**Research humanoid with muscles and a bending spine**

**Who and why**
- A university robotics laboratory studies bodies with many muscles. It will also show the robot at a public exhibition.
- It needs a child-sized musculoskeletal humanoid: bones, free joints, and muscles that pull on them.
- One robot a year. The first must soon be in the researchers' hands.

**What it does**
- A person leads its limbs to a pose by hand, and it repeats the pose.
- It gives way when pushed, and each muscle reports its pull.
- It sees with two eyes, hears, speaks, grasps, and feels touch in its palms.

**Targets**
- Height 1300 mm, mass 20 kg.
- Led by hand, the trunk bends at least 70° forward and back and 45° to each side, and turns 40° each way.
- Led by hand, an arm rises at least 150° forward and 80° sideways.
- Under its own power it stands on two feet and holds an empty arm level.
- It carries 0.2 kg in each hand.
- An elbow bends through 100° in less than 3 s.

**Where it works**
- Indoors, in sessions with an operator present.
- A gantry with a sling bears it when it steps or is switched off. The trunk must accept the sling.

**What it connects to**
- The laboratory's supply: 24 V at 15 A for motion, with a stop button, and a second 24 V output of 2 A.
- An outside computer, by USB. Power and data share one cable to the floor.

**Service and cost**
- Students must be able to renew worn muscle parts and change single bones with hand tools.
- This is a premium research tool, but the budget covers one robot. Early delivery and easy changes matter more than the lowest piece price.
- Processes and suppliers are open.

---

**What the body asks of a muscle**

Standing comes first. At 20 kg the robot weighs 196 N. I let that weight fall about 32 mm ahead of the ankles, between ankle and toe, so the two ankles together must hold 196 × 0.032 = 6.3 N m. The arm is the other case. I estimate forearm and hand at 0.7 kg, centred 0.12 m from the elbow, which is 0.8 N m with the forearm level. A 0.2 kg load 0.29 m out adds 0.57 N m.

The muscle could be an air muscle, a motor in each joint, or a motor that winds a cord. The elbow's flexor must shorten by about 66 mm over 120°. An air muscle that contracts by a quarter would be 260 mm long, and the upper arm is only 204 mm from joint to joint. It would also need valves and hoses. Motors in the joints fail at the spine: a 16 mm gearmotor with its encoder is 50 mm long, and the vertebrae are 42 mm apart. So every joint is passive, and gearmotors wind cords.

I choose a bought 24 V, 4.5 W motor with an 84:1 gearhead. It pulls 53 N at 31.5 mm/s, which is 1.7 W at the cord, and up to twice that pull for a moment. The cord is 0.8 mm braided polyethylene that breaks at 900 N, over eight times the peak of 106 N, or about four times at a knot.

**Where 92 motors go**

Four motors on an 18 mm pitch make a pack 38 mm square, with a driver board on its side. A 22 mm motor would pull harder, but four on a 24 mm pitch need about 50 mm square, and the corners then hit the forearm's wall, whose inside is about 57 mm across. Nineteen packs hold 76 motors in pelvis, chest, arms and legs.

Each leg needs sixteen motors. A pack is some 75 mm long, and its wires need 10 mm more to turn behind it. The hollows of thigh and shank are 140 and 162 mm long, so a second pack fits in neither. Eight motors of each leg therefore hang outside, each in its own case in mid-tendon.

One cord is too weak at the shoulder girdle, hip, knee and ankle. There I send it round a sheave and back, which nearly doubles its pull and halves its speed: seven cords on each side of the upper body and six on each leg. The two calf cords of a leg cross its ankle four times, about 56 mm from the joint: 4 × 53 × 0.056 = 11.9 N m before friction, for a share of 3.2 N m.

**Spine and ball joints**

The spine has five balls. Each pitches 19°, leans 12° and turns 9° either way, and the top one pitches 9° and leans 7°. That adds up to 85°, 55° and 45°. With one ball fewer it would be 66°, 43° and 36°, which misses all three targets. Each joint has a 22 mm acetal ball on an 8 mm aluminium stem, held in its socket by a screwed ring. A soft silicone disc, 12.5 mm thick in a 12 mm gap, and four tension springs bring it back upright.

Shoulders, hips and ankles have 36 mm balls on 10 mm stems. The hanging arm's stem points 45° down and its socket 12° down. Raising the arm to level leans the stem 57° from the socket's axis, and the ring allows 58°. At the hip, eight runs of cord at their peak and half of the upper body press with at most 8 × 106 + 66 = 914 N. On a stem 52° below level, with 26 mm from ball to bone, that is 14.6 N m, or about 150 MPa when the robot stands, which 6061-T6 carries, yielding at 276 MPa. A raised leg loads the stem more squarely, with up to 914 × 0.026 = 23.8 N m or 242 MPa, and that is to be tested. Often repeated, both exceed its fatigue strength of about 97 MPa, so the stem's life must be worked out before release, and steel taken if it falls short.

Elbows and knees are hinges: 5 and 8 mm steel pins in small ball bearings. A turnbuckle on each side of the knee takes up play and relieves the tongue of sideways bending.

**Bones and skins for one robot**

For one robot no mould pays. The bones are PA12, printed in powder, so sockets, cord eyes, board posts and screw bosses come in one piece. Walls are 4.5 mm in the arms and 6 mm in trunk and legs. The process asks for openings that let powder out, and bores that grip pins are reamed afterwards. Most covers are clear resin, 1.8 mm thick, so a student sees the wiring behind them. The two skull caps are clear PETG, printed from filament. Balls, stems, pulleys and sheaves are turned. The collarbones are bent 12 mm rod.

A finger has two or three links, one cord that curls it and an elastic cord that opens it, so four 1 W motors close a hand. Three small servos aim the eyes.

**Knowing the pull**

Teaching by hand works only if each motor knows its cord's tension. Inside the bones the cord runs in a steel sheath that stands on one arm of a 1.5 mm spring-steel leaf. At 53 N the arm's root sees 53 × 10.5 / 2.6 = about 210 MPa, and strain gauges read it. In the outside cases a piston presses a 22 N/mm spring, and an infrared sensor reads its travel. A finger's pull is read from its motor's current.

Motor encoders give cord length, and there are no joint sensors. The robot must hang straight at each start while the winches take up slack and set zero.

**Wires, assembly, service**

Two hubs, in pelvis and chest, take USB and pass commands to the drivers by CAN. Each hub feeds four fused branches. Wires follow the bones on tie bridges, with loops at the joints. A clip on the pelvis grips the tether.

I build and test the packs first, then fit them into the bones. The pelvis is the base: legs, outside muscles, spine, chest, neck and head follow, then trunk covers and arms. The cords are strung last, and covers that hide their ends come off again for it. A cord's knot lies in a pocket in the pulley's rim, and tweezers reach it through a window in the pack, so the pulley stays on its shaft.

**Check against the brief**

- Height: met. From sole to crown 590 + 82 + 126 + 70 + 156 + 84 + 192 = 1300 mm.
- Mass of 20 kg: to be weighed. The gearmotors alone take 92 × 71 g = 6.5 kg.
- Trunk range: met by the joint ranges, 85°, 55° and 45°. To be tried with all cords fitted.
- Arm range: met by the shoulder's range, 170° forward and 90° sideways. Also to be tried with all cords fitted.
- Standing on two feet: the calves are strong enough by calculation. Keeping its balance is to be tested.
- Holding an empty arm level: I estimate 0.7 to 0.8 of the rated pull, most of all at the elbow. To be tested.
- 0.2 kg in each hand: to be tested. With the elbow at 90° the biceps has a 37 mm lever and gives 2.0 N m before friction, for a need of 1.4. With the arm straight and level the lever is 19 mm and gives 1.0 N m, so that pose needs more than the rated pull and can be held only briefly. It calls for a stronger elbow flexor, or the laboratory's word that bent elbows will do, which I have yet to ask.
- Elbow speed: met at up to the rated pull. 66 mm at 31.5 mm/s is 2.1 s for 120°.
- Supply: open. At 0.19 A each, 15 A lets 78 motors wind at the rated pull, not all 92. At peak pull it is 39. How the drivers share the 15 A, and whether the 2 A output is enough for the drivers' logic, sensors, cameras and head that it feeds, has to be worked out.
- Sling: it passes through two windows in the back of the chest. Its fit and hold under the robot's weight are to be tested. Catching a fall is missed so far: how the sling follows the chest, and with what slack, has to be worked out. A sudden drop into it pulls with 2 × 196 = 392 N even without slack, so the chest and the rings and pressed-in stems of the spine's balls, which the legs hang from, must be proved at the pull worked out for the slack chosen.
- Renewing cords and bones with hand tools: to be tried. A ball's stem comes free with one screw, but the pins of elbows, fingers and toes must be driven out.
- Repeating poses: missed in part, as told below.
- Yielding to a push, reporting each pull, sight, hearing, speech, grasp and touch: to be tested. Cameras, microphones, loudspeaker and touch-sensing palm pads are drawn; the control software isn't in the model yet.
- Cost: not costed. Delivery: no lead times yet. Both need suppliers' quotes before release.

Some weaknesses stay open. It cannot stand on one leg: the hip would need 16.7 × 9.81 × 0.07 = 11.5 N m, and its cords give about half. It cannot hold a deep bow: with 10 kg centred 0.25 m above the lowest ball, the spine's estimated 8 N m is used up at about 19°. The three neck balls share their cords and cannot be posed separately. A straight leg can be held level in front only for a moment. So it cannot repeat every pose it is led to: spine, neck and hips need more muscle, or the laboratory must settle for fewer poses, which I have yet to ask. There are no brakes, so without power it slumps into its sling. Before release the sling must therefore be made to stay hooked in and follow the chest whenever the motors have power, at the exhibition too, with so little slack that it catches the trunk before it strikes or traps anyone. Raised arms drop all the same, so visitors stay behind crowd barriers, in the laboratory too. The operator sets them up 3 m from wherever the robot's feet can come: fallen full length with an arm stretched out, it reaches 0.99 + 0.58 = 1.57 m beyond its feet, and a visitor who leans over reaches in by about 1 m. Until that slack is worked out and the sling's hold is proved, the robot should neither stand under power nor hang with anyone in its reach. The model does not have this yet: it still lacks a sling that follows the chest with so little slack, and its chest and the spine's rings and stems are not yet proved for the catch.

design.py (build123d, millimetres) builds the pieces and their assembly, and ends with product, the parts list, where each made piece names the folder of its shop programs. Its other words: bodies: what moves as one, the first standing still; joins: how the copies of a body hold; joints: a tree, each at 0 in the pose drawn; couples: gears, screws, belts and cables; springs: their two ends; cables: drawn only; order: each copy with the way it comes from, and how far; show: about six seconds of the product at work; yearly: how many are made in a year; spec: the ratings, loads, sizes and flows of such a product; drives: what moves each axis; tools: tool points with their payload; balances: it walks, flies, swims or balances; harnesses: wires and cables with their ends, holds and runs, cut to length. Part 1 of 5:

FILE: design.py
"""Kotaro: a 1.3 m research humanoid with a jointed spine, whose passive joints are pulled by cords on 92 gearmotors."""
import math
from bisect import bisect
from collections import defaultdict, namedtuple
from functools import cache, partial
from itertools import accumulate, pairwise

from build123d import *


# Each bone has its origin in the joint that carries it, z up, the face toward -y. Sizes are those of the left side (+x).
# Angles round a bone: 0 outward, 90 behind, -90 in front, 180 inward.
UP, DOWN, OUT, IN, BACK, FRONT = (0, 0, 1), (0, 0, -1), (1, 0, 0), (-1, 0, 0), (0, 1, 0), (0, -1, 0)
ZERO = (0, 0, 0)

# ---- Skeleton
PELVIS_AT = (0, 15, 590)
SPINE_BASE = 82  # lowest spine ball above the hips
VERTEBRA_PITCH = 42
LOWER_CHEST_PITCH = 70
NECK_BASE = 156
COLLAR_AT = (22, -57, 154)  # in the chest
BLADE_AT = (104, 20, -22)  # in the collarbone
SHOULDER_AT = (43, 22, -12)  # in the blade
ELBOW_AT = (36, -12, -200)
WRIST_AT = (-13, -6, -206)
HIP_AT = (70, -5, 0)
KNEE_AT = (0, 0, -225)
ANKLE_AT = (0, 0, -289)
TOE_AT = (0, -76, 28)  # from the sole under the ankle
EYES_AT = (0, -44, 87)
EYE_X = 35

# ---- The pose; pairs are {1: left, -1: right}
LEG_SPREAD, HIP_BEND, KNEE_BEND = 7, 4, 12  # the weight stands between ankles and toes
LEG_YAW = {1: 18, -1: 0}
FOOT_YAW = {1: 29, -1: 0}
HAND_YAW, THUMB_YAW = 24, 32
FINGER_CURL = {1: (20, 20, 8, 10), -1: (14, 14, 8, 10)}  # index, middle, little, thumb
GAZE = -12

# ---- Ranges from the pose: pitch backward, roll outward and yaw, for the left side
# A hand can lead each joint that far. At their rated pull its own motors hold an arm level, forward or out, and a straight leg 60 degrees out
# For a moment, with up to twice that pull, they swing an arm through its whole pitch and lift a straight leg level in front. A collarbone rolls about its length as it rises
RANGES = {"spine": ((-19, 19), (-12, 12), (-9, 9)), "spine 5": ((-9, 9), (-7, 7), (-9, 9)), "neck": ((-15, 15), (-12, 12), (-20, 20)),
          "collar": ((-15, 15), (-6, 24), (-15, 15)), "blade": ((-12, 12), (-12, 12), (-12, 12)), "shoulder": ((-170, 80), (-10, 90), (-45, 45)),
          "wrist": ((-45, 45), (-45, 45), (-45, 45)), "hip": ((HIP_BEND - 90, HIP_BEND + 20), (-15 - LEG_SPREAD, 80 - LEG_SPREAD), (-20, 20)),
          "ankle": ((KNEE_BEND - HIP_BEND - 30, KNEE_BEND - HIP_BEND + 30), (-30, 30), (-30, 30))}
FINGER_BEND, THUMB_BEND, TOE_BEND, EYE_PAN, EYE_TILT = 90, 65, 40, 25, 12

# ---- Ball joints: a turned ball pressed on a knurled stem, in a printed socket, behind a screwed ring
Ball = namedtuple("Ball", "name d stem ring ring_t pcd boss boss_from stem_end cross seat flat")
SMALL = Ball("Small", 22, 8, 38, 4, 30, 16, 16, 27, 22, 7, 10)
LARGE = Ball("Large", 36, 10, 54, 5, 45, 20, 26, 56, 38, 7.5, 17)
BALL_PLAY = 0.15
BALL_POLE = 0.36  # share of the diameter: the flat where the ball is parted off
BALL_BORED, STEM_KNURL, STEM_TIGHT = 14, 10, 0.08
HIP_SOCKET_WAY, HIP_STEM_WAY = (19, 12), (52, 0)  # degrees down, degrees forward
SHOULDER_SOCKET_WAY = (12, 0)
SHOULDER_STEM_WAY = (45, 0)
BLADE_SOCKET_WAY = (-17, 170)
HIP_GUSSET = (30, 62, 40)  # along the stem: from, to, diameter at its foot
COLLARBONE_D, COLLARBONE_BEND, COLLARBONE_BORE = 12, 30, 8.2
COLLARBONE_CORNERS = ((40, 0, 5), (69, 14, -11))  # a flat S
COLLARBONE_EYES = (((34, 0.3, 3.8), (0.05, -0.9, -0.4)), ((46, 3.2, 1.2), (-0.3, 0.95, 0.1)))  # cross holes for two cords, which stand off the line of its balls and so turn it about that line

# ---- Spine and neck
CORE_D = 38
FLANGE_Z = (24, 32)
VERTEBRA_RING, VERTEBRA_BAND = (62, 46), 10  # half axes
VERTEBRA_HORN = (47, 86)  # of the middle one, for the erector
NECK_FLANGE, NECK_ARM = (44, 30), (32, 7)  # half axes of the lower flange; length and width of the upper bone's four arms
DISC_BORE, DISC_T = 22, 12.5  # 20 Shore A, a little taller than its gap
HOOK_SLOT, HOOK_BAR, HOOK_DEPTH = 2, 2, 4.2
SPRING_R, SPRING_ANGLES = 25, (45, 135, 225, 315)
WAIST_SPRING, WAIST_SPRING_AT = dict(wire=0.6, outer=9, active_coils=56, free_length=50, fitted_length=107.5), (64, -64, 108)  # its ends are full loops
LIGAMENT = dict(wire=0.6, outer=5, active_coils=28, free_length=24, fitted_length=34)
WRIST_SPRING = dict(wire=0.4, outer=6.5, active_coils=22, free_length=17.5, fitted_length=34)

# ---- Muscles
# Set screws, motor screws and stem screws go in with threadlocker, which no join names
MOTOR_D, MOTOR_L, ENCODER_L = 16, 44, 6
MOTOR_PILOT_D, MOTOR_SCREWS, SHAFT_D, SHAFT_FLAT, SHAFT_L = 7, 12, 3, 1, 12
PULL, CORD_SPEED, PEAK = 53, 31.5, 2  # N and mm/s of one tendon; peak over rated
FINGER_PULL, FINGER_SPEED, FINGER_WINCHES = 10, 55, (2, 0, 3, 1)  # index, middle, little, thumb
SERVO_TORQUE, SERVO_SPEED = 0.15, 500
FRICTION, SHEAVE_FRICTION = 0.07, 0.03  # for each radian: of the cord on PTFE or polished ceramic, and of a sheave on its pin
CORD_D, CORD = 0.8, "#2a2a2e plastic"  # braided UHMWPE that breaks at 900 N
CORD_HOLE, EYE_D, EYE_LIP, KNOT_EYE = 2.6, 8, 2.5, 1.4
LUG_FOOT = (14, 6.5, 2.5)  # the cone under an eye that stands on a skin: its two diameters, and how deep it starts in the wall
LINER_D, LINER_HOLE, LINER_FLARE, LINER_FLANGE = 2, 2.1, 4.2, (3.1, 0.4)  # PTFE tube 2 x 1, flared hot at both ends
PULLEY_D, PULLEY_CORE, PULLEY_BORE = 14, 10, 3.02
KNOT_HOLE, KNOT_POCKET = (1, 5.6), (2.6, 6.4, 3.6)  # diameter, from the axis; diameter, height, depth from the rim
PULLEY_Z = (4.5, 8.5, 12, 13)  # hub, core, flange, end: above the gearhead's face
SET_SCREW, SET_SCREW_Z = (2.5, 4), 6.5
JOURNAL, BUSH = (4.97, 18.3), (7, 5, 5)  # a pulley's outer bearing: diameter and end; outside, bore and length
CORD_R, CORD_Z = (PULLEY_CORE + CORD_D) / 2 + 0.1, (PULLEY_Z[1] + PULLEY_Z[2]) / 2
FACE_PLATE, HEAD_ROOM = 4, 4.6  # one slot takes the heads of both screws of a motor
MOTOR_PITCH, FRAME_W, FRAME_COLLAR, FRAME_RIB, FRAME_L = 18, 38, 10, 8, 34
FRAME_SCREWS_Z, EAR_AT = (-6, -28), (23.5, -12)
PLATE_Z, PLATE_TENON = (13.5, 18.5), (21, 5, 3.2)  # the bearing plate; its tenons: from the middle, width, length
PLATE_WINDOW = 23  # in each side, between its legs: tweezers reach the knot of each pulley
GUIDE_R, GUIDE_LIP = 16, 3.2
GUIDE = (5, 8, 1.4, 2.7, 4)  # shank, flange, bore, flange height, shank height
LEAF_Z, LEAF_T, LEAF_ARM, LEAF_SEAT, LEAF_PIN = 19.5, 1.5, 7, 11, (2.5, 4.9)
GAUGE, GAUGE_FOIL, GAUGE_LEADS_R, GAUGE_PITCH = (3.9, 12, 5), 0.1, 11.3, 1.27  # along its arm from and to, width
GAUGE_TABS_R, GAUGE_WIRE, GAUGE_LOOP_Z = 4.6, 0.3, 1
SPACER = (7, 3.2, 2)
SHEATH_D, SHEATH_BEND = 2, (10, 30)  # the least and the largest radius
FERRULE, FERRULE_NOSE, NOSE_HOLE = (4.5, 4.5), (3.2, 1.4), 3.3  # the end cap crimped on a sheath, and its nose: diameter and length
N20_PITCH, N20_SCREWS, N20_PLATE, FINGER_FRAME_W = 15.2, 9, 2, 30

# ---- Add-on muscle unit and its tension sensor
UNIT_ROUNDS, UNIT_L, UNIT_NOSE, UNIT_PIN_L = (9.6, 7.3), 54, 34, 14  # its section is an egg: radii round the motor and round the sensor
UNIT_MOTOR_X, UNIT_SENSOR_X, UNIT_TIP_X = -6, 8.6, 5
UNIT_SCREWS = ((3.2, 6.2), (3.2, -6.2))
SHEAVE_AT, SHEAVE = (7.5, 0, 15), (10, 8, 4)  # outside, groove, width
SHEAVE_BORE, SHEAVE_GROOVE = 2.1, 2
BLOCK_D, BLOCK_W, HORN_D = 14, 10, (15, 10)  # the head round a sheave in a bone; its horn at root and tip
SENSOR_Z, BARREL_D, BARREL_L, BARREL_BORE, BARREL_END, BARREL_SEAT = -50, 12, 28, 9, 1.5, (10.6, 4)
SENSOR_SPRING = dict(wire=1.4, outer=8.4, active_coils=5, free_length=18, fitted_length=17.8)  # 22 N/mm; it stands at the zeroing pull, and is solid at 150 N
PISTON_ROD, PISTON_HEAD, PISTON_Z = 3, (8.8, 2), (-9, BARREL_END + SENSOR_SPRING["fitted_length"])
CLIP_GROOVE, CLIP_T, CLIP_GAP = (2.3, 0.65), 0.6, 0.4  # the clip stands clear of the barrel, so that a slack cord frees the spring
PISTON_STROKE = 4.5  # from the zeroing pull to the peak
BARREL_HOLE, PISTON_EYE = 3.2, (1.2, 2)
CAP_BORE, CAP_FLANGE, CAP_SPIGOT = 8.4, 1, (BARREL_SEAT[0] - 0.05, 3)

# ---- Circuit boards
BOARD_T = 1.6
DRIVER_SIZE, DRIVER_HOLES = (36, 46), [(0, 8.5), (0, -8.5)]
DRIVER_PLUG_X, DRIVER_PLUG_Y = 12.8, 19.6
BUS_IN_X, BUS_Y = -9, 13.2  # the bus leaves in the middle of the other edge
BUS_PIN_1, BUS_PEG = 5, (1.7, 7.18)  # Molex Nano-Fit, five ways: pin 1 from the middle; a peg's hole, and how far it lies before the pins
DRIVER_ON_FRAME, DRIVER_ON_FINGER_FRAME = (0, 22, -19), (0, 18.5, -11)
TENSION_BOARD_D = 26
SENSOR_BOARD_D, SENSOR_BOARD_T = 10.4, 1
HUB_SIZE, HUB_HOLES = (64, 48), [(-28, -20), (28, -20), (-28.5, 11)]
HUB_BRANCH_X, HUB_USB_X = (-22.5, -7.5, 7.5, 22.5), (-15, -5, 5, 15)
HEAD_BOARD_SIZE, HEAD_BOARD_HOLES = (52, 48), [(-22, 20), (22, 20), (-22, -20), (22, -20)]
NAPE_BOARD_SIZE, NAPE_BOARD_HOLES = (40, 26), [(0, 9), (15, -9)]
SHOULDER_BOARD_SIZE, SHOULDER_BOARD_HOLES = (20, 26), [(-6, -9), (6, -9)]

# ---- Hinges
Hinge = namedtuple("Hinge", "pin pin_l bearing_d bearing_w tongue_w tongue_r width cheek_r span")
ELBOW = Hinge(5, 45, 11, 5, 20, 17, 48, 18, (-120, 0))
KNEE = Hinge(8, 81.8, 16, 5, 40, 24, 82, 32, (-KNEE_BEND, 120 - KNEE_BEND))
KNEE_CHEEK = [(-30, 32), (26, 32), (26, -4), (6, -32), (-8, -32), (-27, -2)]  # y, z from the pin: a pointed plate
KNEE_CHEEK_X, KNEE_BOSS = 31, (19, 12)  # its outer face; the boss under a rod end
KNEE_CHEEK_HOLES = [(4, 0, -22), (3, -16, -4), (3, 16, -4), (7, -16, 14), (7, 13, 14)]  # diameter, y, z
PIN_PLAY = 0.02  # a hinge's pin slides through its bearings
KNURL = 0.06
BONDED = 0.2  # on the diameter of a printed or laser-cut seat
KNEE_LINK = 80  # between the balls of a turnbuckle link
RodEnd = namedtuple("RodEnd", "thread head width ball ball_w length flats tapped")
ROD_END = RodEnd(4, 15, 6, 9.5, 7, 24, 8, 12)  # ISO 12240-4, series K
TURNBUCKLE = (50, 13, 8)  # length; length and size of its hexagon
COLLAR_BLOCK, COLLAR_Z, COLLAR_SCREWS = (30, 20, 60), -254, [(x, y) for x in (-9, 9) for y in (-4, 4)]  # width, height, face from the axis
STRAP_W, STRAP_H, STRAP_POST = 26, 14, 22
COLLAR_STRUT, COLLAR_STRUTS = [(20, -204), (27, -204), (57, -246), (44, -250), (20, -228)], ((0, -12), (90, 0), (180, -12), (270, 11))  # radius and height; angle and offset
TOE_BARREL, TOE_CHEEK, TOE_PIN, SOLE_T = (24, 52), 15, (4, 65), 5
FOOT_HOLES = [(5.5, 3, (25, 42, 52), (1, 0.4, 0.3)), (3, 3, (31, -56, 57), (0.8, -0.2, 0.6))]  # diameter, depth, place, facing
LINK_W, LINK_T, LINK_TONGUE, LINK_PIN, FINGER_PIN_L = 13, 12, 5, 2, 12
LINK_LENGTHS, LINK_ROUND, KNUCKLE_ROUND = (28, 22, 22), 5.6, 2.4
LINK_CORD_X = 4.3
KNUCKLES_Y, KNUCKLE_Z, THUMB_AT = (-21, 0, 21), -98, (-16, -27, -62)
WRIST_DISC, WRIST_DISC_Z = 44, (-38, -32)
PALM_T, PALM_ROUND, KNUCKLE_REACH = 12, 4, (19, 19, 19, 27)

# ---- Skins. Rows: z, x from, x to, y from, y to, fullness (2 an ellipse; a pair: front, back), y of the widest line
WALL, TRUNK_WALL, COVER_T, COVER_GAP, COVER_RIB, RIB_W, GLUE = 4.5, 6, 1.8, 0.7, 0.9, 1.6, 0.15
SEAM_W, SEAM_DEEP, SKIN_HOLE = 1, 0.6, 2.5
UPPER_ARM = [(-188, 13, 59, -27, 14, 2.6), (-172, 9, 62, -29, 24, 2.5), (-152, 5, 64, -32, 30, 2.4), (-120, 3, 69, -37, 31, 2.4), (-95, 4, 67, -37, 29, 2.4),
             (-72, 4, 66, -37, 27, 2.4), (-54, 7, 73, -40, 28, 2.4), (-38, 12, 81, -42, 29, 2.5), (-22, 24, 85, -42, 26, 2.6), (-11, 44, 78, -30, 12, 2.4)]
FOREARM = [(-204, -42, 22, -34, 28, 2.1), (-197, -44, 29, -36, 36, 2.1), (-184, -44, 31, -35, 39, 2.1), (-145, -39, 27, -23, 43, 2.2), (-104, -36, 27, -16, 47, 2.3),
           (-75, -36, 34, -21, 53, 2.2), (-46, -41, 44, -24, 58, 2.1), (-28, -37, 39, -17, 54, 2.1), (-14, -26, 28, -6, 43, 2.2)]
CUFF_Z = -106  # where the forearm's two covers meet
HAND_BACK = [(-94, -8, 14, -27, 27, 2.6, 0), (-80, -10, 21, -30, 30, 2.6, 0), (-58, -10, 23, -29, 29, 2.6, 0), (-39, -8, 19, -20, 20, 2.4, 0)]
THIGH = [(-206, -34, 35, -35, 33, 3.4), (-190, -43, 45, -44, 40, 3.2), (-140, -39, 52, -53, 40, 3), (-102, -31, 58, -52, 40, 3), (-74, -13, 65, -43, 36, 2.8),
         (-50, 12, 66, -34, 28, 2.8), (-34, 30, 58, -22, 16, 2.8)]
SHANK = [(-226, -26, 26, -27, 25, 2.2), (-208, -29, 29, -35, 25, 2.2), (-186, -34, 34, -44, 26, 2.3), (-145, -37, 37, -49, 29, 2.3), (-102, -39, 39, -53, 30, 2.4),
         (-72, -40, 40, -54, 30, 2.5), (-48, -34, 34, -47, 20, 2.5), (-30, -19, 19, -35, 6, 2.5)]
COLLAR_BELL = [(-268, -44, 44, -44, 44, 2), (-258, -49, 49, -49, 49, 2), (-246, -46, 46, -46, 46, 2), (-236, -36, 36, -36, 36, 2), (-222, -22, 22, -22, 22, 2)]
SHOE = [(-62, -16, 16, 4, 56, (3, 3), 16), (-53, -28, 28, -3, 64, (4, 3), 14), (-33, -37, 37, -4, 68, (4, 3), 13), (0, -40, 40, -4, 70, (4, 3), 13),  # along the foot
        (30, -42, 42, -4, 75, (4, 2.8), 13), (50, -43, 43, -4, 78, (4, 2.6), 13), (74, -44, 44, -4, 66, (4, 2.4), 13), (100, -42, 42, -4, 56, (4, 2.2), 13),
        (135, -35, 35, -3, 46, (4, 2.1), 13), (158, -22, 22, 2, 37, (3, 2), 16), (168, -10, 10, 9, 29, (2, 2), 19)]
BLADE = [(-74, 10, 22, 28, 54, 2.4), (-44, -2, 26, 2, 58, 2.6), (-12, -8, 40, -8, 58, 2.8), (18, -10, 47, -6, 54, 2.8), (36, 2, 49, -4, 48, 2.8), (47, 20, 46, 2, 40, 2.4), (53, 30, 40, 10, 26, 2)]
BLADE_RIDGE = [(-16, 5, 25, 46, 68, 2.6), (8, -3, 24, 50, 70, 2.8), (26, -11, 14, 52, 68, 2.8), (42, -13, 6, 46, 64, 2.8), (52, -9, 1, 48, 59, 2.4)]  # behind the clear cap
BLADE_PLATE = [(14, 50), (4, 84), (-20, 116), (-51, 145), (-45, 151), (-14, 122), (11, 88), (22, 52)]  # x, y: it lies round the back of the chest
BLADE_PLATE_EDGE = [(40, 6), (96, -6), (158, -66), (158, -104), (112, -98), (40, -44)]  # y, z
PELVIS = [(-60, -20, 20, -40, 20, 2.3), (-47, -42, 42, -61, 42, 2.4), (-15, -55, 55, -78, 55, 2.4), (15, -66, 66, -89, 62, 2.4), (40, -90, 90, -98, 68, 2.5),
          (56, -112, 112, -100, 72, 2.6), (78, -127, 127, -93, 75, 2.6), (112, -132, 132, -80, 78, 2.6)]
PELVIS_RIM = [(-90, 49), (-62, 46), (-42, 51), (-26, 66), (-11, 86), (8, 101), (35, 104), (65, 100), (84, 98)]  # angle, height
PELVIS_LOOP = [(48, -93, 48), (47, -87, 74), (62, -72, 98), (96, -62, 100), (125, -34, 87)]
PELVIS_BRIDGE = [(64, -71, 98), (34, -84, 103), (0, -88, 104)]
TUBE_D, TUBE_BOSS = 5, 9
CAP_PORT, CAP_PORT_WAY, CAP_PORT_L = (30, 20, 46), (0.62, 0, -0.78), 29  # where the blue tube's sheath ends on the blade
RING_R, RING_WIRE, RING_DROP, RING_LUG = 9.2, 1.6, 10, (14, 6, 4.4)  # the lug's diameter, width and hole
TETHER_AT, TETHER_D, TETHER_CLIP = (-9, 118, 8), 6.8, (10, 1, 10)  # the clip's width, thickness, and screw from the cable
RIM_D, BAR_D, PELVIS_DECK = 16, 13, (37, 42)
DOME_PLACES = (((0, -90, 72), (0, -1, 0.25), (28, 18, 13)), ((114, -48, 102), (0.6, -0.7, 0.4), (18, 14, 13)))  # place, facing, half sizes
RIB_WINDOWS = [(-66, 43, 50, 15), (-66, 23, 50, 7), (36, 34, 30, 22), (66, 34, 30, 22)]  # angle, height, width, its own height
RIB_GRILLE, RIB_STRAP = (-15, 34, 62, 32), (-42, 34, 17, 40)  # a sunk frame round four slots; the strap over the cover
LOWER_CHEST = [(8, -88, 88, -88, 48, 2.4), (16, -102, 102, -97, 57, 2.4), (36, -107, 107, -100, 60, 2.4), (52, -103, 103, -97, 58, 2.4), (60, -95, 95, -91, 53, 2.4)]
CHEST = [(7, -101, 101, -124, 83, (2.6, 2.8), -25), (22, -106, 106, -133, 85, (2.7, 2.8), -25), (70, -108, 108, -138, 86, (2.7, 2.8), -25), (106, -105, 105, -135, 84, (2.7, 2.8), -25),
         (119, -94, 94, -120, 73, (2.4, 2.7), -25), (134, -68, 68, -92, 53, (2.2, 2.5), -25), (146, -40, 40, -72, 32, (2.4, 2.4), -22)]
CHEST_WINDOWS = [(-58, 46, 62, 50), (-58, 87, 62, 20), (-23, 60, 30, 76), (8, 60, 50, 78), (66, 60, 58, 76)]  # angle, height, width, its own height
YOKE_WINDOWS = [(-68, 118, 34, 11), (-10, 118, 34, 9), (-34, 128, 20, 12), (52, 124, 16, 9)]
CHEST_COLUMN, CHEST_FRAMES_Z = (40, -45, 24), 74  # half width, front, back
# Sheaves, each in a head on a short horn of its bone: bone, root, centre, the side that its pin goes in from, and the side that is open to the cord
HORNS = {"front deltoid": ("blade", (32, 8, 23), (45, -3, 28), (1, 0, 0.15), (0.15, -0.45, -0.9)), "back deltoid": ("blade", (32, 44, 18), (44, 56, 28), (1, 0, 0.15), (0.15, 0.3, -0.95)),
         "levator": ("blade", (12, 10, -35), (-3, -1, -37), (-0.88, -0.47, 0), (-0.43, 0.82, 0.37)), "trapezius": ("blade", (1, 59, 30), (-6, 48, 45), (-0.37, 0, 0.93), (-0.89, -0.29, -0.35)),
         "rhomboid": ("blade", (-46, 144, -96), (-72, 146, -107), (-0.84, -0.53, 0), (0.4, -0.63, 0.66)), "lower trapezius": ("blade", (-46, 145, -79), (-69, 155, -87), (-0.86, -0.5, 0), (0.5, -0.85, -0.15)),
         "middle deltoid": ("upper arm", (62, -22, -26), (66, -28, -11), (-0.4, -0.9, 0.1), (-0.74, 0.39, 0.54)),
         "abductor": ("pelvis", (127, -15, 92), (140, -16, 80), (1, 0, 0.12), (0.12, 0, -1)), "gluteus": ("pelvis", (48, 72, 100), (50, 86, 90), (1, -0.15, 0.12), (0.12, -0.2, -1)),
         "outer quadriceps": ("thigh", (-7, -39, -186), (-7, -53, -190), IN, (0, 0.2, -1)), "inner quadriceps": ("thigh", (8, -39, -186), (8, -53, -190), OUT, (0, 0.2, -1)),
         "outer calf": ("shank", (10, 24, -76), (10, 35, -82), (0, 1, 0.13), (0.2, 0.13, -1)), "inner calf": ("shank", (-10, 24, -76), (-10, 35, -82), (0, 1, 0.13), (-0.2, 0.13, -1)),
         "outer heel": ("foot", (14, 60, 40), (15, 73, 48), OUT, (0, -0.25, 1)), "inner heel": ("foot", (-14, 60, 40), (-15, 73, 48), IN, (0, -0.25, 1))}
BREASTBONE = [(-75, -4, 4, -118, -111, (1.8, 2), -113), (-60, -14, 14, -131, -112, (1.4, 3), -116), (-8, -24, 24, -160, -134, (1.3, 3), -139), (55, -30, 30, -176, -145, (1.3, 3), -151),
              (100, -33, 33, -180, -143, (1.3, 3), -151), (128, -29, 29, -153, -118, (1.4, 3), -127), (152, -25, 25, -121, -84, (1.6, 3), -95), (172, -19, 19, -99, -77, (2, 3), -83), (182, -10, 10, -86, -76, (2, 2), -80)]
HEAD = [(-6, -12, 12, -54, -30, 2, -40), (3, -38, 38, -59, 0, (1.9, 2), -20), (28, -66, 66, -65, 42, (2, 2.2), -2), (58, -80, 80, -70, 74, (1.9, 2.2), 8), (86, -85, 85, -72, 90, (2, 2.3), 8),
        (112, -87, 87, -71, 95, (2, 2.3), 8), (146, -78, 78, -62, 84, (2, 2.2), 6), (171, -52, 52, -52, 54, (1.9, 2), -4), (185, -22, 22, -42, 14, (1.8, 1.8), -18), (190, -6, 6, -34, -14, 2, -26)]
HEAD_SHELL = 2.4
MASK_EDGE = [(0, 95), (12, 105), (30, 112), (48, 111), (62, 100), (64, 78), (100, 73)]  # x, z
CAP_EDGE = [(0, 96), (12, 106), (30, 113), (52, 113.5), (66, 107), (66, 60), (100, 60)]
CAP_TEMPLE = [(-70, 107), (-40, 107), (-24, 84), (-11, 77), (20, 75), (20, 50), (-70, 50)]  # y, z
CAP_SEAM, CAP_BEAD = [(7, 40), (7, 110), (-9, 160), (-20, 200)], 5  # y, z; the width of the bead along it
CREST = [(119, -2, 2, -74, -64, 2, -69), (131, -13, 13, -77, -60, (1.4, 2), -69), (145, -18, 18, -75, -54, (1.3, 2), -64), (170, -13, 13, -60, -42, (1.3, 2), -52), (188, -7, 7, -45, -32, (1.7, 2), -37), (192, -3, 3, -39, -33, 2, -36)]
BROW = [(-76, 125, 1.5), (-67, 127, 4), (-50, 131, 7), (-35, 129, 4.5), (-22, 125, 1.5)]  # angle, height, half height
EAR = [(-11, -24), (-6, -36), (6, -37), (16, -28), (28, -6), (33, 17), (26, 33), (12, 38), (3, 36), (-10, 10)]  # the corners of its rim: outward, up
EAR_HOLLOW = [(1, -17), (9, -22), (22, -4), (27, 16), (22, 28), (11, 31), (5, 20), (0, 2)]
EAR_T, EAR_DEEP, EAR_CORNER = 9, 6.5, 3.5
EAR_AT_HEAD, EAR_TURN, EAR_PAD = (85, 3, 75), 54, (3, 5.5)
EYELID = (22, 47, 8, 14.5)  # turned outward by, diameter, from, to
EYEBALL_D, EYE_FLAT, EYE_PIN_Z, EYE_OPENING, CAMERA_D, CAMERA_L, CAMERA_Y = 43, 19.5, 15, 38, 14, 14, 20.3
YOKE_W, YOKE_POST, YOKE_BEAM, SERVO_AT, HORN_R = 50, 3, (25, 29), (35, 37, -5), 10
TILT_CORDS_X, TIE_BAR, TIE_SLOT = -7, 1.6, (4.6, 2)  # a cord's bar in the eyeball; the width and height of the slot round it
THIGH_RUNGS, THIGH_RIB = (-80, -106, -132, -158, -184), (5, 2.5)  # the hoops of its lattice: heights; width, and how far they stand out
THIGH_BAYS = (-93, -119, -145, -171)
THIGH_RAILS = (-9, 20)  # x of the two ribs down its front
THIGH_WINDOWS = [(-92, (-87, -99, -126, -152, -164, -176), 21, 8), (-53, THIGH_BAYS, 25, 20), (-17, THIGH_BAYS, 22, 20), (14, THIGH_BAYS, 15, 20),  # angle, heights, width, height
                 (-131, THIGH_BAYS, 21, 20), (-166, THIGH_BAYS[1:], 20, 20), (164, THIGH_BAYS[1:3], 15, 20), (136, THIGH_BAYS[1:3], 11, 20),
                 (-100, (-66,), 18, 16), (-58, (-66,), 15, 18), (-4, (-66,), 22, 18), (-8, (-45,), 16, 8), (-75, (-45,), 10, 8)]
SHANK_WINDOWS = [(-90, (-78,), 38, 34), (-90, (-108,), 28, 16), (-40, (-88,), 15, 36), (-140, (-88,), 15, 36), (-50, (-138, -170), 15, 26), (-130, (-138, -170), 11, 26),
                 (-90, (-166, -186), 18, 14), (-17, (-176,), 13, 30), (197, (-176,), 11, 26), (4, (-105,), 20, 20), (176, (-107,), 26, 24), (-46, (-200,), 12, 14), (-142, (-202,), 10, 12)]

# ---- Self-tapping screws in the printed pieces: thread, pilot, clearance, head
Screw = namedtuple("Screw", "d pilot free head head_h")
ST22, ST29, ST39 = Screw(2.2, 1.7, 2.5, 4.2, 1.8), Screw(2.9, 2.3, 3.3, 5.5, 2.4), Screw(3.9, 3.1, 4.3, 7.4, 3.2)
PAD_T, STAND_OFF, BRIDGE_H = 2.6, 2, 3.2
SERVO_SCREWS, HORN_Z = (Pos(-19.2, 0), Pos(8.6, 0)), 14.25


# ======== Places and plain solids ========

def aim(at, z, y=None):
    """A place whose z points along z, and whose y leans toward y."""
    z = Vector(z).normalized()
    y = Vector(y or (UP if abs(z.Z) < 0.9 else BACK))
    return Plane(at, x_dir=y.cross(z), z_dir=z).location


def outward(down, forward):
    down, forward = math.radians(down), math.radians(forward)
    return Vector(math.cos(down) * math.cos(forward), -math.cos(down) * math.sin(forward), -math.sin(down))


def polar(r, angle, z=0, about=ZERO):
    return Vector(about[0] + r * math.cos(math.radians(angle)), about[1] + r * math.sin(math.radians(angle)), z)


def across(p):
    x, y, z = p
    return Vector(-x, y, z)


def flipped(place):
    """The same place on the other side of the body, for what is symmetric about its own x = 0."""
    plane = Plane(place)
    return Plane(across(plane.origin), x_dir=-across(plane.x_dir), z_dir=across(plane.z_dir)).location


def both(*places):
    return [*places, *map(flipped, places)]


def point(place, p):
    return (place * Location(Vector(p))).position


def heading(place, v):
    return point(place, v) - place.position


def peg(d, z0, z1, place=Location()):
    return Solid.make_cylinder(d / 2, z1 - z0, Plane((0, 0, z0))).moved(place)


def slab(x0, x1, y0, y1, z0, z1, place=Location()):
    return Solid.make_box(x1 - x0, y1 - y0, z1 - z0, Plane((x0, y0, z0))).moved(place)


def prism(plane, corners, start, end, radius=0):
    """The outline on the plane, drawn out from start to end along its normal."""
    face = Face(Wire.make_polygon([(u, v, start) for u, v in corners]))
    if radius:
        face = face.fillet_2d(radius, face.vertices())
    return Solid.extrude(face, (0, 0, end - start)).moved(plane.location)


def window(place, width, height, depth=12, radius=3):
    x, y = width / 2, height / 2
    return prism(Plane(place), [(-x, -y), (x, -y), (x, y), (-x, y)], -depth, 8, radius)


def cone(d0, d1, z0, z1, place=Location()):
    return Solid.make_cone(d0 / 2, d1 / 2, z1 - z0, Plane((0, 0, z0))).moved(place)


def sphere(d, place=Location()):
    return Solid.make_sphere(d / 2).moved(place)


def bar(d, points, **how):
    """A round bar that bends through the points."""
    path = Edge.make_spline([Vector(p) for p in points], **how)
    count = max(round(path.length / 30), 4)
    corners = [path @ (k / count) for k in range(count + 1)]
    corners[1:1], corners[-1:-1] = [corners[0] + (path % 0) * 9], [corners[-1] - (path % 1) * 9]
    edges, start = [], corners[0]
    for a, b, c in zip(corners, corners[1:], corners[2:]):
        reach = 0.45 * min((b - a).length, (c - b).length)
        bend_from, bend_to = b + (a - b).normalized() * reach, b + (c - b).normalized() * reach
        edges += [Edge.make_line(start, bend_from), Edge.make_tangent_arc(bend_from, b - a, bend_to)]
        start = bend_to
    return Solid.sweep(Face(Wire.make_circle(d / 2, Plane(aim(corners[0], path % 0)))), Wire([*edges, Edge.make_line(start, corners[-1])]))


def turned(profile):
    """Revolves (r, z) corners about z in the open BuildPart."""
    revolve(Face(Wire.make_polygon([(r, 0, z) for r, z in profile])), Axis.Z)


# ======== Skins ========

def rim_point(row, t):
    z, x0, x1, y0, y1, front, back, mid = row
    c, s = math.cos(t), math.sin(t)
    power, high = (back, y1 - mid) if s > 0 else (front, y0 - mid)
    return Vector((x0 + x1) / 2 + (x1 - x0) / 2 * math.copysign(abs(c) ** (2 / power), c), mid + high * (abs(s) ** (2 / power) if abs(s) > 1e-9 else 0), z)


def section(row):
    """The outline of one row, as two splines that meet on its widest line."""
    edges = []
    for half in (1, -1):
        fine = [rim_point(row, half * k * math.pi / 120) for k in range(121)]
        run = [0, *accumulate((b - a).length for a, b in pairwise(fine))]
        spots = [(bisect(run, s := run[-1] * k / 12) - 1, s) for k in range(1, 12)]
        points = [fine[0], *(fine[i] + (fine[i + 1] - fine[i]) * ((s - run[i]) / (run[i + 1] - run[i])) for i, s in spots), fine[-1]]
        edges.append(Edge.make_spline(points, [Vector(0, way * half * run[-1] / 12, 0) for way in (1, -1)], parameters=list(range(13)), scale=False))
    return Wire(edges)


@cache
def even(rows):
    """Rows at even steps, on curves that pass through the given ones and never overshoot them."""
    flat = [(*r[:5], *(r[5] if isinstance(r[5], tuple) else (r[5], r[5])), r[6] if len(r) > 6 else (r[3] + r[4]) / 2) for r in rows]
    steps = [math.hypot(b[0] - a[0], max(abs(v - u) for u, v in zip(a[1:5], b[1:5]))) for a, b in pairwise(flat)]
    rates = [[(v - u) / h for u, v in zip(a, b)] for a, b, h in zip(flat, flat[1:], steps)]
    slopes = [rates[0], *([2 * p * q / (p + q) if p * q > 0 else 0 for p, q in zip(a, b)] for a, b in pairwise(rates)), rates[-1]]
    out, count = [], min(max(round(sum(steps) / 11), 12), 26)
    for i in range(count):
        s, k = i * sum(steps) / (count - 1), 0
        while k < len(steps) - 1 and s > steps[k]:
            s, k = s - steps[k], k + 1
        t, h = s / steps[k], steps[k]
        out.append(tuple((1 + 2 * t) * (1 - t) ** 2 * a + t * (1 - t) ** 2 * h * p + t * t * (3 - 2 * t) * b + t * t * (t - 1) * h * q
                         for a, b, p, q in zip(flat[k], flat[k + 1], slopes[k], slopes[k + 1])))
    return out


def grown(rows, by):
    """The rows moved out (or in) along the skin's normal."""
    out = []
    for k, row in enumerate(rows):
        below, above = rows[max(k - 1, 0)], rows[min(k + 1, len(rows) - 1)]
        leans = [math.atan2((above[i] - below[i]) * (-1) ** i, above[0] - below[0]) for i in range(1, 5)]
        rise = -by * sum(map(math.sin, leans)) / 4
        new = (row[0] + rise, *(row[i] + (-1) ** i * (by + rise * math.sin(a)) / math.cos(a) for i, a in zip(range(1, 5), leans)), *row[5:])
        if min(new[2] - new[1], 2 * (new[4] - new[7]), 2 * (new[7] - new[3])) > 4 and (not out or new[0] > out[-1][0] + 0.5):
            out.append(new)
    return out


@cache
def lofted(rows, grow):
    return Solid.make_loft([section(row) for row in (grown(even(rows), grow) if grow else even(rows))])


def skin(rows, grow=0):
    """The smooth solid through the rows, or one parallel to it."""
    return lofted(tuple(rows), grow)


def on_skin(rows, z, angle, out=0):
    """The place on a skin at that height and angle: z is its normal, y points up."""
    dense = even(tuple(rows))

    def surface(z, angle):
        k = min(max(bisect([r[0] for r in dense], z) - 1, 0), len(dense) - 2)
        share = (z - dense[k][0]) / (dense[k + 1][0] - dense[k][0])
        _, x0, x1, y0, y1, front, back, mid = (a + (b - a) * share for a, b in zip(dense[k], dense[k + 1]))
        c, s = math.cos(math.radians(angle)), math.sin(math.radians(angle))
        power, high = (back, y1 - mid) if s > 0 else (front, mid - y0)
        return polar((abs(2 * c / (x1 - x0)) ** power + abs(s / high) ** power) ** (-1 / power), angle, z, ((x0 + x1) / 2, mid))

    normal = (surface(z, angle + 2) - surface(z, angle - 2)).cross(surface(z + 2, angle) - surface(z - 2, angle)).normalized()
    return aim(surface(z, angle) + normal * out, normal, UP)


def cover_shell(rows, region, ribs=()):
    """Starts a clear cover that lies over a bone's skin, in the open BuildPart; it has a rib wherever one of `ribs` crosses it."""
    add(skin(rows, COVER_GAP + COVER_T))
    for rib in ribs:
        add(skin(rows, COVER_GAP + COVER_T + COVER_RIB) & rib)
    add(region, mode=Mode.INTERSECT)
    add(skin(rows, COVER_GAP), mode=Mode.SUBTRACT)


def hoops(*heights):
    return [slab(-150, 150, -150, 150, z - RIB_W / 2, z + RIB_W / 2) for z in heights]


def seams(rows, *heights, width=SEAM_W):
    """Grooves round a skin."""
    return [slab(-150, 150, -150, 150, z - width / 2, z + width / 2).cut(skin(rows, -SEAM_DEEP)) for z in heights]


def pane(place, width, height, radius=6):
    """The rib round a pane."""
    return window(place, width, height, 16, radius).cut(window(place * Pos(0, 0, 1), width - 2 * RIB_W, height - 2 * RIB_W, 18, radius - RIB_W))


# ======== Features of the bones: each gives (what is added, what is cut) ========

def features(*groups):
    """Adds all bosses to the open BuildPart, then cuts all holes."""
    for index, mode in ((0, Mode.ADD), (1, Mode.SUBTRACT)):
        if solids := [solid for group in groups for solid in group[index]]:
            add(solids, mode=mode)


def ring_screws(size):
    return [Location(polar(size.pcd / 2, angle)) for angle in (90, 210, 330)]


def socket(place, size, way_in=3):
    """The lower half of a ball's seat; z points out of it."""
    return ([peg(size.ring, -size.d / 2 - 4, 0, place)],
            [sphere(size.d + 2 * BALL_PLAY, place), peg(size.ring + 0.8, 0, size.ring_t + way_in, place), *(peg(ST22.pilot, -9, 1, place * p) for p in ring_screws(size))])


def stem_seat(place, size, reach=60):
    """The bore for a ball's stem along z, and the way for its cross screw along y."""
    screw = place * aim((0, 0, size.cross), BACK)
    mouth = Solid.make_cone(size.stem / 2 + 0.7, size.stem / 2, 0.7, Plane((0, 0, size.boss_from))).moved(place)
    return ([peg(size.boss, size.boss_from, size.stem_end + 3, place)],
            [peg(size.stem + 0.3, size.boss_from - 1, size.stem_end, place), mouth, peg(3.3, 0, size.seat + 1, screw), peg(6.6, size.seat, reach, screw)])


def frame_rail(place, depth):
    """A rail behind a motor frame, with its two screws driven from outside the bone."""
    screws = [place * aim((0, -FRAME_W / 2, z), FRONT) for z in FRAME_SCREWS_Z]
    return ([slab(-6, 6, -FRAME_W / 2 - depth, -FRAME_W / 2, FRAME_SCREWS_Z[1] - 6, FRAME_SCREWS_Z[0] + 6, place)],
            [hole for s in screws for hole in (peg(ST29.free, -1, 4, s), peg(6.4, 3, 30, s))])


def ear_screws(place):
    return [place * aim((x, -FRAME_W / 2, EAR_AT[1]), BACK) for x in (EAR_AT[0], -EAR_AT[0])]


def ear_bosses(place, reach=0):
    """Bosses for the ears of a motor frame in the trunk; reach: a way for the driver."""
    return ([peg(8, -8, 0, s) for s in ear_screws(place)],
            [peg(ST29.pilot, -9, 1, s) for s in ear_screws(place)] + [peg(7, 1, reach, s) for s in ear_screws(place) if reach])


def board_posts(place, holes, height):
    posts = [place * Pos(x, y) for x, y in holes]
    return [peg(5.5, -height, 0, p) for p in posts], [peg(ST22.pilot, -6.5, 1, p) for p in posts]


def cover_bosses(places, depth=8):
    return [peg(7, -depth, 0, p) for p in places], [peg(ST22.pilot, -8.5, 1, p) for p in places]


def cover_pads(places):
    return [peg(8, 0, PAD_T, p) for p in places], [hole for p in places for hole in (peg(ST22.free, -1, 4, p), peg(5, PAD_T, 8, p))]


def bridges(*places):
    """Each is a bar along y with a slot under it for a cable tie."""
    return [slab(-2.2, 2.2, -5.5, 5.5, -3.5, BRIDGE_H, p) for p in places], [slab(-3, 3, -2, 2, 0.4, BRIDGE_H - 1.3, p) for p in places]


def spring_lugs(z0, z1):
    """Four arms from a vertebra's core, with bars for the hooks of its springs."""
    arms = [prism(Plane.XY, [(0, -5), (SPRING_R + 5, -5), (SPRING_R + 5, 5), (0, 5)], z0, z1, 3).moved(Rot(0, 0, a)) for a in SPRING_ANGLES]
    return arms, spring_holes(z0, z1)[1]


def hook_slots(places, spring=LIGAMENT):
    """In a face whose z points at the spring: a slot along x, with a bar across it for the spring's hook."""
    half, deep = spring["outer"] / 2 + 0.5, HOOK_DEPTH + (spring["outer"] - LIGAMENT["outer"]) / 3
    slot = slab(-half, half, -HOOK_SLOT / 2, HOOK_SLOT / 2, -deep, 1).cut(peg(HOOK_BAR, -5, 5, aim((0, 0, -0.3 - HOOK_BAR / 2), BACK)))
    return [], [slot.moved(p) for p in places]


def spring_holes(z0, z1):
    return hook_slots(Rot(0, 0, a) * Pos(SPRING_R, 0, z) * Rot(turn, 0, 0) for a in SPRING_ANGLES for z, turn in ((z0, 180), (z1, 0)))


def cord_hole(role, half):
    """Along z. A running cord's hole has rounded mouths for the flares of its liner. Where a sheath ends, the first is its ferrule's seat, with a step for the liner's flange."""
    r, lip = (KNOT_EYE / 2, 1) if role == "knot" else (LINER_HOLE / 2, EYE_LIP)
    arc = [(r + lip * (1 - math.cos(a)), half - lip * (0.88 - math.sin(a))) for a in map(math.radians, (0, 40, 75))]
    wide, seat = arc[-1][0], FERRULE[0] / 2 + 0.3
    spots = lambda corners, way=1: [(x, 0, way * z) for x, z in corners]
    edges = [Edge.make_three_point_arc(*spots(arc))]
    if role == "sheath":
        step = FERRULE_NOSE[1] + LINER_FLANGE[1] - half
        outline = [arc[0], (r, step), (NOSE_HOLE / 2, step), (NOSE_HOLE / 2, -half), (seat, -half), (seat, -half - 9), (0, -half - 9)]
    else:
        edges += [Edge.make_line(*spots([arc[0], (r, -arc[0][1])])), Edge.make_three_point_arc(*spots(arc, -1))]
        outline = [(wide, -arc[-1][1]), (wide, -half - 4), (0, -half - 4)]
    edges += [Edge.make_line(*ends) for ends in pairwise(spots([*outline, (0, half + 4), (wide, half + 4), arc[-1]]))]
    return Solid.revolve(Face(Wire(edges)), 360, Axis.Z)


def cord_eyes(bone, central=False):
    """A boss and a hole wherever a tendon passes through this bone or is knotted to it, and a cone under each that stands clear of the wall."""
    eyes = [e for path in all_paths() for e in path if e.bone == bone and e.deep and e.role in ("sheath", "run", "knot")]
    eyes = {tuple(round(v, 1) + 0 for v in e.at): e for e in eyes + [other_side(e) for e in eyes if central]}.values()
    feet = [cone(*LUG_FOOT[:2], 0, (e.at - e.foot).length, aim(e.foot, e.at - e.foot)) for e in eyes if e.foot]
    return feet + [peg(EYE_D, -e.deep / 2, e.deep / 2, aim(e.at, e.along)) for e in eyes], [cord_hole(e.role, e.deep / 2).moved(aim(e.at, e.along)) for e in eyes]


def block_place(name):
    """Of a sheave in a bone: z is its axis, and y points at the cord."""
    return aim(*HORNS[name][2:])


def blocks(bone, central=False):
    """Short horns, each with a head that shuts a sheave in, so that a slack cord cannot leave it. The cheeks flare toward the cord."""
    bosses, holes, gap, room, drilled = [], [], SHEAVE[2] / 2 + 0.25, SHEAVE[0] / 2 + 0.3, BLOCK_W / 2 + 1.6
    for name, (on, root, tip, *_) in HORNS.items():
        if on == bone:
            place, reach = block_place(name), Vector(tip) - root
            head = peg(BLOCK_D, -BLOCK_W / 2, BLOCK_W / 2, place)
            bosses += [cone(HORN_D[0], HORN_D[1] - 1, 0, reach.length, aim(root, reach)), head.fillet(1.2, head.edges().filter_by(GeomType.CIRCLE))]
            flare = prism(Plane.YZ, [(0, -gap), (4, -gap), (13, -gap - 4), (13, gap + 4), (4, gap), (0, gap)], -15, 15)
            mouth = (flare & prism(Plane.XY, [(-room, 0), (room, 0), (room + 8, 14), (-room - 8, 14)], -15, 15)).moved(place)
            holes += [peg(2 * room, -gap, gap, place).fuse(mouth), peg(LINK_PIN + 1, BLOCK_W / 2 + 0.2, 16, place),
                      peg(LINK_PIN, -drilled, BLOCK_W / 2 + 1, place), cone(0, LINK_PIN, -drilled - 0.3 * LINK_PIN, -drilled, place)]
    return [[*solids, *(solid.mirror(Plane.YZ) for solid in solids if central)] for solids in (bosses, holes)]


def guide_seat(place):
    """For a ceramic guide whose flange lies on this place."""
    shank, flange, _, high, low = GUIDE
    return [peg(flange + 0.6, -low - 2, 0, place)], [peg(shank + BONDED, -low - LINER_FLANGE[1], 1, place), peg(flange + 0.8, 0, high + low + 1.5, place)]


def bend_room(at, side, gap=1, half=80):
    """What must stay free at a hinge that bends by 120 degrees; side: (1 behind or -1 in front, 1 above or -1 below)."""
    y, z = side
    return prism(Plane.YZ, [(-gap * y, 0), (0, -20 * z), (150 * y, -20 * z), (150 * y, 260 * z + 2 * gap * z)], -half, half).moved(Pos(at))

def fork(size, at, side):
    """Two cheeks on a hinge pin, and the slot between them."""
    pin = aim(at, OUT)
    half = size.tongue_w / 2 + 0.5
    cheeks = peg(2 * size.cheek_r, -size.width / 2, size.width / 2, pin)
    return ([cheeks.fillet(size.cheek_r / 4, cheeks.edges().filter_by(GeomType.CIRCLE))],
            [peg(2 * size.tongue_r + 2, -half, half, pin), slab(-half, half, -60, 60, -60, 0, Pos(at)), bend_room(at, (side, 1), 0.5, half), peg(size.pin, -60, 60, pin)])


def tongue(size):
    """The bore of a hinge's tongue, with a bearing seat in each face."""
    pin, half = aim(ZERO, OUT), size.tongue_w / 2
    return [], [peg(size.bearing_d - 1.5, -half, half, pin), *(peg(size.bearing_d + BONDED, half - size.bearing_w, half + 1, p) for p in both(pin))]


# ======== Where things sit in the bones ========

COLUMN_STEM = aim(ZERO, UP, BACK)
SPINE_SOCKET, VERTEBRA_SOCKET, LOWER_CHEST_SOCKET, NECK_SOCKET = (Pos(0, 0, z) for z in (SPINE_BASE, VERTEBRA_PITCH, LOWER_CHEST_PITCH, NECK_BASE))
HIP_SOCKET, HIP_STEM = aim(HIP_AT, outward(*HIP_SOCKET_WAY)), aim(ZERO, outward(*HIP_STEM_WAY), BACK)
COLLAR_SOCKET, COLLAR_STEM = aim(COLLAR_AT, OUT), aim(ZERO, COLLARBONE_CORNERS[0], UP)
BLADE_SOCKET, BLADE_STEM = aim(ZERO, outward(*BLADE_SOCKET_WAY)), aim(BLADE_AT, Vector(COLLARBONE_CORNERS[1]) - BLADE_AT, UP)
SHOULDER_SOCKET, SHOULDER_STEM = aim(SHOULDER_AT, outward(*SHOULDER_SOCKET_WAY)), aim(ZERO, outward(*SHOULDER_STEM_WAY), BACK)
WRIST_SOCKET, WRIST_STEM = aim(WRIST_AT, DOWN), aim(ZERO, DOWN, IN)
ANKLE_SOCKET = aim(ANKLE_AT, DOWN)

THIGH_POSE = Pos(Vector(PELVIS_AT) + HIP_AT) * Rot(0, -LEG_SPREAD, 0) * Rot(-HIP_BEND, 0, 0)
ANKLE_POSE = point(THIGH_POSE * Pos(KNEE_AT) * Rot(KNEE_BEND, 0, 0), ANKLE_AT)
ANKLE_STEM = aim((0, 0, ANKLE_POSE.Z), DOWN, IN)
ALONG_FOOT = Rot(90, 0, 0)

# Motor frames: z points from the motors to their pulleys, y to the driver board
FRAMES = {
    "upper arm": aim((32, -3, -116), DOWN, OUT), "forearm": aim((-7, 17, -88), DOWN, OUT), "fingers": aim((-8, 8, -172), DOWN, OUT),
    "thigh": aim((6, -14, -144), DOWN, BACK), "shank": aim((0, -13, -153), DOWN, BACK),
    "pelvis middle": aim((0, -43, 30), UP, FRONT), "pelvis wing": aim((51, 10, PELVIS_DECK[1] + STAND_OFF + FRAME_W / 2), BACK, UP),
    "lower chest": aim((56, -33, 16.5 + FRAME_W / 2), FRONT, UP),
    "chest front": aim((28, CHEST_COLUMN[1] - STAND_OFF - FRAME_W / 2, CHEST_FRAMES_Z), UP, FRONT), "chest back": aim((28, CHEST_COLUMN[2] + STAND_OFF + FRAME_W / 2, CHEST_FRAMES_Z), UP, BACK),
    "chest side": aim((CHEST_COLUMN[0] + STAND_OFF + FRAME_W / 2, -10, CHEST_FRAMES_Z), UP, OUT)}
LEG_BOARDS = {"thigh": on_skin(THIGH, -128, 52, 5) * Rot(0, 0, 180), "shank": on_skin(SHANK, -140, 12, 5)}
HUBS = {"pelvis": aim((0, 82, 58), BACK, DOWN), "chest": aim((0, 64, 138), (0, 0.62, 0.78), BACK)}
HEAD_BOARD_AT = aim((0, 64, 104), BACK, DOWN)
NAPE_BOARD_AT = aim((-62, 40, 29), (-0.3, -1, 0), UP)  # under the right ear
SHOULDER_BOARD_AT = aim((-21, 8, 38), (-0.2, -1, 0), UP)  # on the cap of the right blade
TILT_SERVO = aim((TILT_CORDS_X - HORN_Z, 32, EYES_AT[2]), OUT, FRONT)
PAN_SERVOS = [Pos(SERVO_AT), Pos(across(SERVO_AT)) * Rot(0, 0, 180)]
RIM_POINTS = [on_skin(PELVIS, z, angle, -TRUNK_WALL / 2).position for angle, z in PELVIS_RIM]
RIM_WAY = [across(p) for p in RIM_POINTS[:0:-1]] + RIM_POINTS
RING_LUGS = [p.position - (0, 0, 10) for p in (on_skin(PELVIS, 49, -90, 7), *both(on_skin(PELVIS, 47, -66, 7)))]
DOMES = [aim(*DOME_PLACES[0][:2]), *both(aim(*DOME_PLACES[1][:2]))]
SPEAKER_AT, MOUTH_AT = aim((0, -42, 35), FRONT), aim((0, -62, 34), FRONT)
MICROPHONE_AT = aim((72, 16, 66), OUT)
TEMPLE_LAMP, CREST_LAMP = on_skin(HEAD, 83, -12, -1), aim((0, -68, 152), (0, -1, 0.4))
TOE_TIP = aim((0, -168, 19), FRONT)
COLLAR_BLOCKS = [aim(polar(COLLAR_BLOCK[2], a, COLLAR_Z), polar(1, a)) for a in (0, 90, 180, 270)]
COLLAR_STRAPS = [aim((47, 4.2, -220), (1, 0, 0.55), (0, -0.2, 1)), aim((-47, -9.5, -219), (-1, 0, 0.55))]  # over the sleeves of the two cords at the sides
TETHER_CLIP_AT = aim(TETHER_AT, UP, BACK)
TETHER_SCREW = TETHER_CLIP_AT * aim((TETHER_CLIP[2], -TETHER_D / 2 - TETHER_CLIP[1], 0), BACK)
CAP_PORT_AT = aim(CAP_PORT, -Vector(CAP_PORT_WAY))
GUIDE_DOOR = (20, -10, -150)  # where the guides of the finger cords come into the forearm
PAD_WIRE_HOLE = aim((15, -12, -200), UP)  # in the forearm


def screws_on(rows, *spots, out=0.35):
    return [on_skin(rows, z, angle, out) for z, angle in spots]


COVER_SCREWS = {
    "Upper arm cover": screws_on(UPPER_ARM, (-46, 0), (-165, -48), (-165, 48)),
    "Forearm cover": screws_on(FOREARM, (-29, 0), (-98, -72), (-98, 72)),
    "Cuff cover": screws_on(FOREARM, (-114, -72), (-114, 72)) + screws_on(FOREARM, (-193, 0), out=0.6),
    "Knee cover": screws_on(SHANK, (-48, -90), (-116, -42), (-116, -138)),
    "Pelvis cover": screws_on(PELVIS, (26, -52), (26, -128), (-42, -90)),
    "Chest cover": screws_on(CHEST, (16, -68), (17, -27), (104, -68), (104, -24), out=0.6),
    "Flank cover": screws_on(CHEST, (15, 8), (104, -6), (103, 26)),
    "Yoke cover": screws_on(CHEST, (127, -56), (126, -16)),
    "Rib cover": screws_on(LOWER_CHEST, (34, -80), (34, 14)),
    "Rib strap": screws_on(LOWER_CHEST, *((z, RIB_STRAP[0] + a) for z in (22, 46) for a in (-2.6, 2.6)), out=COVER_GAP + COVER_T + 0.3),
    "Hand cover": [aim((PALM_T / 2, y, z), OUT) for y, z in ((0, -46), (10.5, -86))],
    "Blade cap": [aim((22, 34, 36), (-0.3, 0, 1))],
    "Face": both(*screws_on(HEAD, (62, -5), out=-2.9)),
    "Skull front": both(*screws_on(HEAD, (92, -5), out=-2.9)),
    "Skull back": both(*screws_on(HEAD, (92, 14), out=-2.9)) + screws_on(HEAD, (168, 90), out=-2.9),
    "Breastbone": [aim((x, -77, 162), FRONT) for x in (-10, 10)]}
BLADE_TOP = aim((24, 22, 29), (-0.3, 0, 1))


# ======== Bought parts ========

def pan_head(head, height):
    """A pan head with a cross recess, in the open BuildPart."""
    turned([(0, 0), (head / 2, 0), (head / 2, height * 0.5), (head / 3, height), (0, height)])
    add([slab(-head / 4, head / 4, -head / 16, head / 16, height / 2, height, Rot(0, 0, a)) for a in (0, 90)], mode=Mode.SUBTRACT)


def make_tapping_screw(size, length):
    with BuildPart() as screw:
        pan_head(size.head, size.head_h)
        turned([(0, 0), (size.d / 2, 0), (size.d / 2, 0.8 * size.d - length), (size.d / 10, -length), (0, -length)])
    return screw.part


def make_machine_screw(d, length, head, height):
    with BuildPart() as screw:
        pan_head(head, height)
        add(peg(d, -length, 0))
    return screw.part


def make_cap_screw(d, length, head, key):
    with BuildPart() as screw:
        turned([(0, -length), (d / 2, -length), (d / 2, 0), (head / 2, 0), (head / 2, d), (0, d)])
        with BuildSketch(Plane.XY.offset(d)):
            RegularPolygon(key / 2, 6, major_radius=False)
        extrude(amount=-0.55 * d, mode=Mode.SUBTRACT)
    return screw.part


def make_set_screw():
    d, length = SET_SCREW
    with BuildPart() as screw:
        turned([(0, -length), (d / 2 - 0.3, -length), (d / 2, 0.3 - length), (d / 2, 0), (0, 0)])
        with BuildSketch():
            RegularPolygon(0.65, 6, major_radius=False)
        extrude(amount=-1.5, mode=Mode.SUBTRACT)
    return screw.part


def make_pin(d, length, knurl, play=0):
    with BuildPart() as pin:
        add(peg(d - play, 0, length))
        chamfer(pin.edges().filter_by(GeomType.CIRCLE), d / 10)
        add(peg(d + KNURL, *knurl))
    return pin.part


def hexagon(flats, z0, z1, place=Location()):
    return prism(Plane(place), [tuple(polar(flats / math.sqrt(3), 60 * k))[:2] for k in range(6)], z0, z1)


def make_rod_end():
    """Its ball's axis is z, and its shank points along -y."""
    r, shank = ROD_END, aim(ZERO, FRONT)
    with BuildPart() as end:
        add(sphere(r.head) & peg(2 * r.head, -r.width / 2, r.width / 2))
        add([cone(r.width - 0.5, r.flats - 0.5, r.head / 3, r.length - r.tapped - 1, shank), peg(r.flats - 0.5, r.length - r.tapped - 1, r.length - 8, shank), hexagon(r.flats, r.length - 8, r.length, shank)])
        add([sphere(r.ball + 0.1), peg(r.thread, r.length - r.tapped, r.length, shank)], mode=Mode.SUBTRACT)
    return end.part


def make_rod_end_ball():
    with BuildPart() as ball:
        add(sphere(ROD_END.ball) & peg(ROD_END.head, -ROD_END.ball_w / 2, ROD_END.ball_w / 2))
        add(peg(ROD_END.thread + 0.05, -ROD_END.ball, ROD_END.ball), mode=Mode.SUBTRACT)
    return ball.part


def make_turnbuckle():
    length, middle, flats = TURNBUCKLE
    with BuildPart() as rod:
        add([peg(ROD_END.thread, -length / 2, length / 2), hexagon(flats, -middle / 2, middle / 2)])
    return rod.part


def make_lock_nut():
    with BuildPart() as nut:
        add(hexagon(7, 0, 2))
        add(peg(ROD_END.thread, 0, 2), mode=Mode.SUBTRACT)
    return nut.part


def make_button_screw(d, length, head, height, key):
    with BuildPart() as screw:
        turned([(0, -length), (d / 2, -length), (d / 2, 0), (head / 2, 0), (head / 2, 0.15 * height), (0.42 * head, 0.55 * height), (0.2 * head, height), (0, height)])
        add(hexagon(key, 0.4 * height, height), mode=Mode.SUBTRACT)
    return screw.part


def make_knee_axle():
    with BuildPart() as axle:
        add(peg(KNEE.pin - PIN_PLAY, 0, KNEE.pin_l))
        chamfer(axle.edges().filter_by(GeomType.CIRCLE), 0.5)
        add([peg(ROD_END.thread, z, z + ROD_END.tapped) for z in (0, KNEE.pin_l - ROD_END.tapped)], mode=Mode.SUBTRACT)
    return axle.part


def make_guide():
    """A trumpet: the cord bends on its polished lip, on a diameter of eight times its own."""
    shank, flange, bore, high, low = GUIDE
    throat, rim = (bore / 2, high - GUIDE_LIP), (bore / 2 + GUIDE_LIP, high)
    with BuildPart() as guide:
        with BuildLine(Plane.XZ) as outline:
            RadiusArc(throat, rim, GUIDE_LIP)
            Polyline(rim, (flange / 2, high), (flange / 2, 0), (shank / 2, 0), (shank / 2, 0.3 - low), (shank / 2 - 0.3, -low), (bore / 2 + 0.3, -low), (bore / 2, 1 - low), throat)
        revolve(Face(outline.wire()), Axis.Z)
    return guide.part


def gauge_leads():
    return [Pos(GAUGE_LEADS_R, k * GAUGE_PITCH) for k in (-1, 0, 1)]


def make_gauge():
    """A foil with one grid along the arm and one across it. Its tabs lie on the leaf's clamped root, and its three ribbon leads reach the board above in a loop, clear of the arm."""
    start, end, width = GAUGE
    with BuildPart() as gauge:
        add(slab(start, end, -width / 2, width / 2, 0, GAUGE_FOIL))
        w, top = GAUGE_WIRE / 2, SPACER[2] + BOARD_T + 0.5
        loop = [(GAUGE_TABS_R - w, 0), (GAUGE_TABS_R + w, 0), (GAUGE_TABS_R + w, GAUGE_LOOP_Z - w), (GAUGE_LEADS_R + w, GAUGE_LOOP_Z - w), (GAUGE_LEADS_R + w, top),
                (GAUGE_LEADS_R - w, top), (GAUGE_LEADS_R - w, GAUGE_LOOP_Z + w), (GAUGE_TABS_R - w, GAUGE_LOOP_Z + w)]
        add([prism(Plane.XZ, loop, p.position.Y - w, p.position.Y + w) for p in gauge_leads()])
    return gauge.part
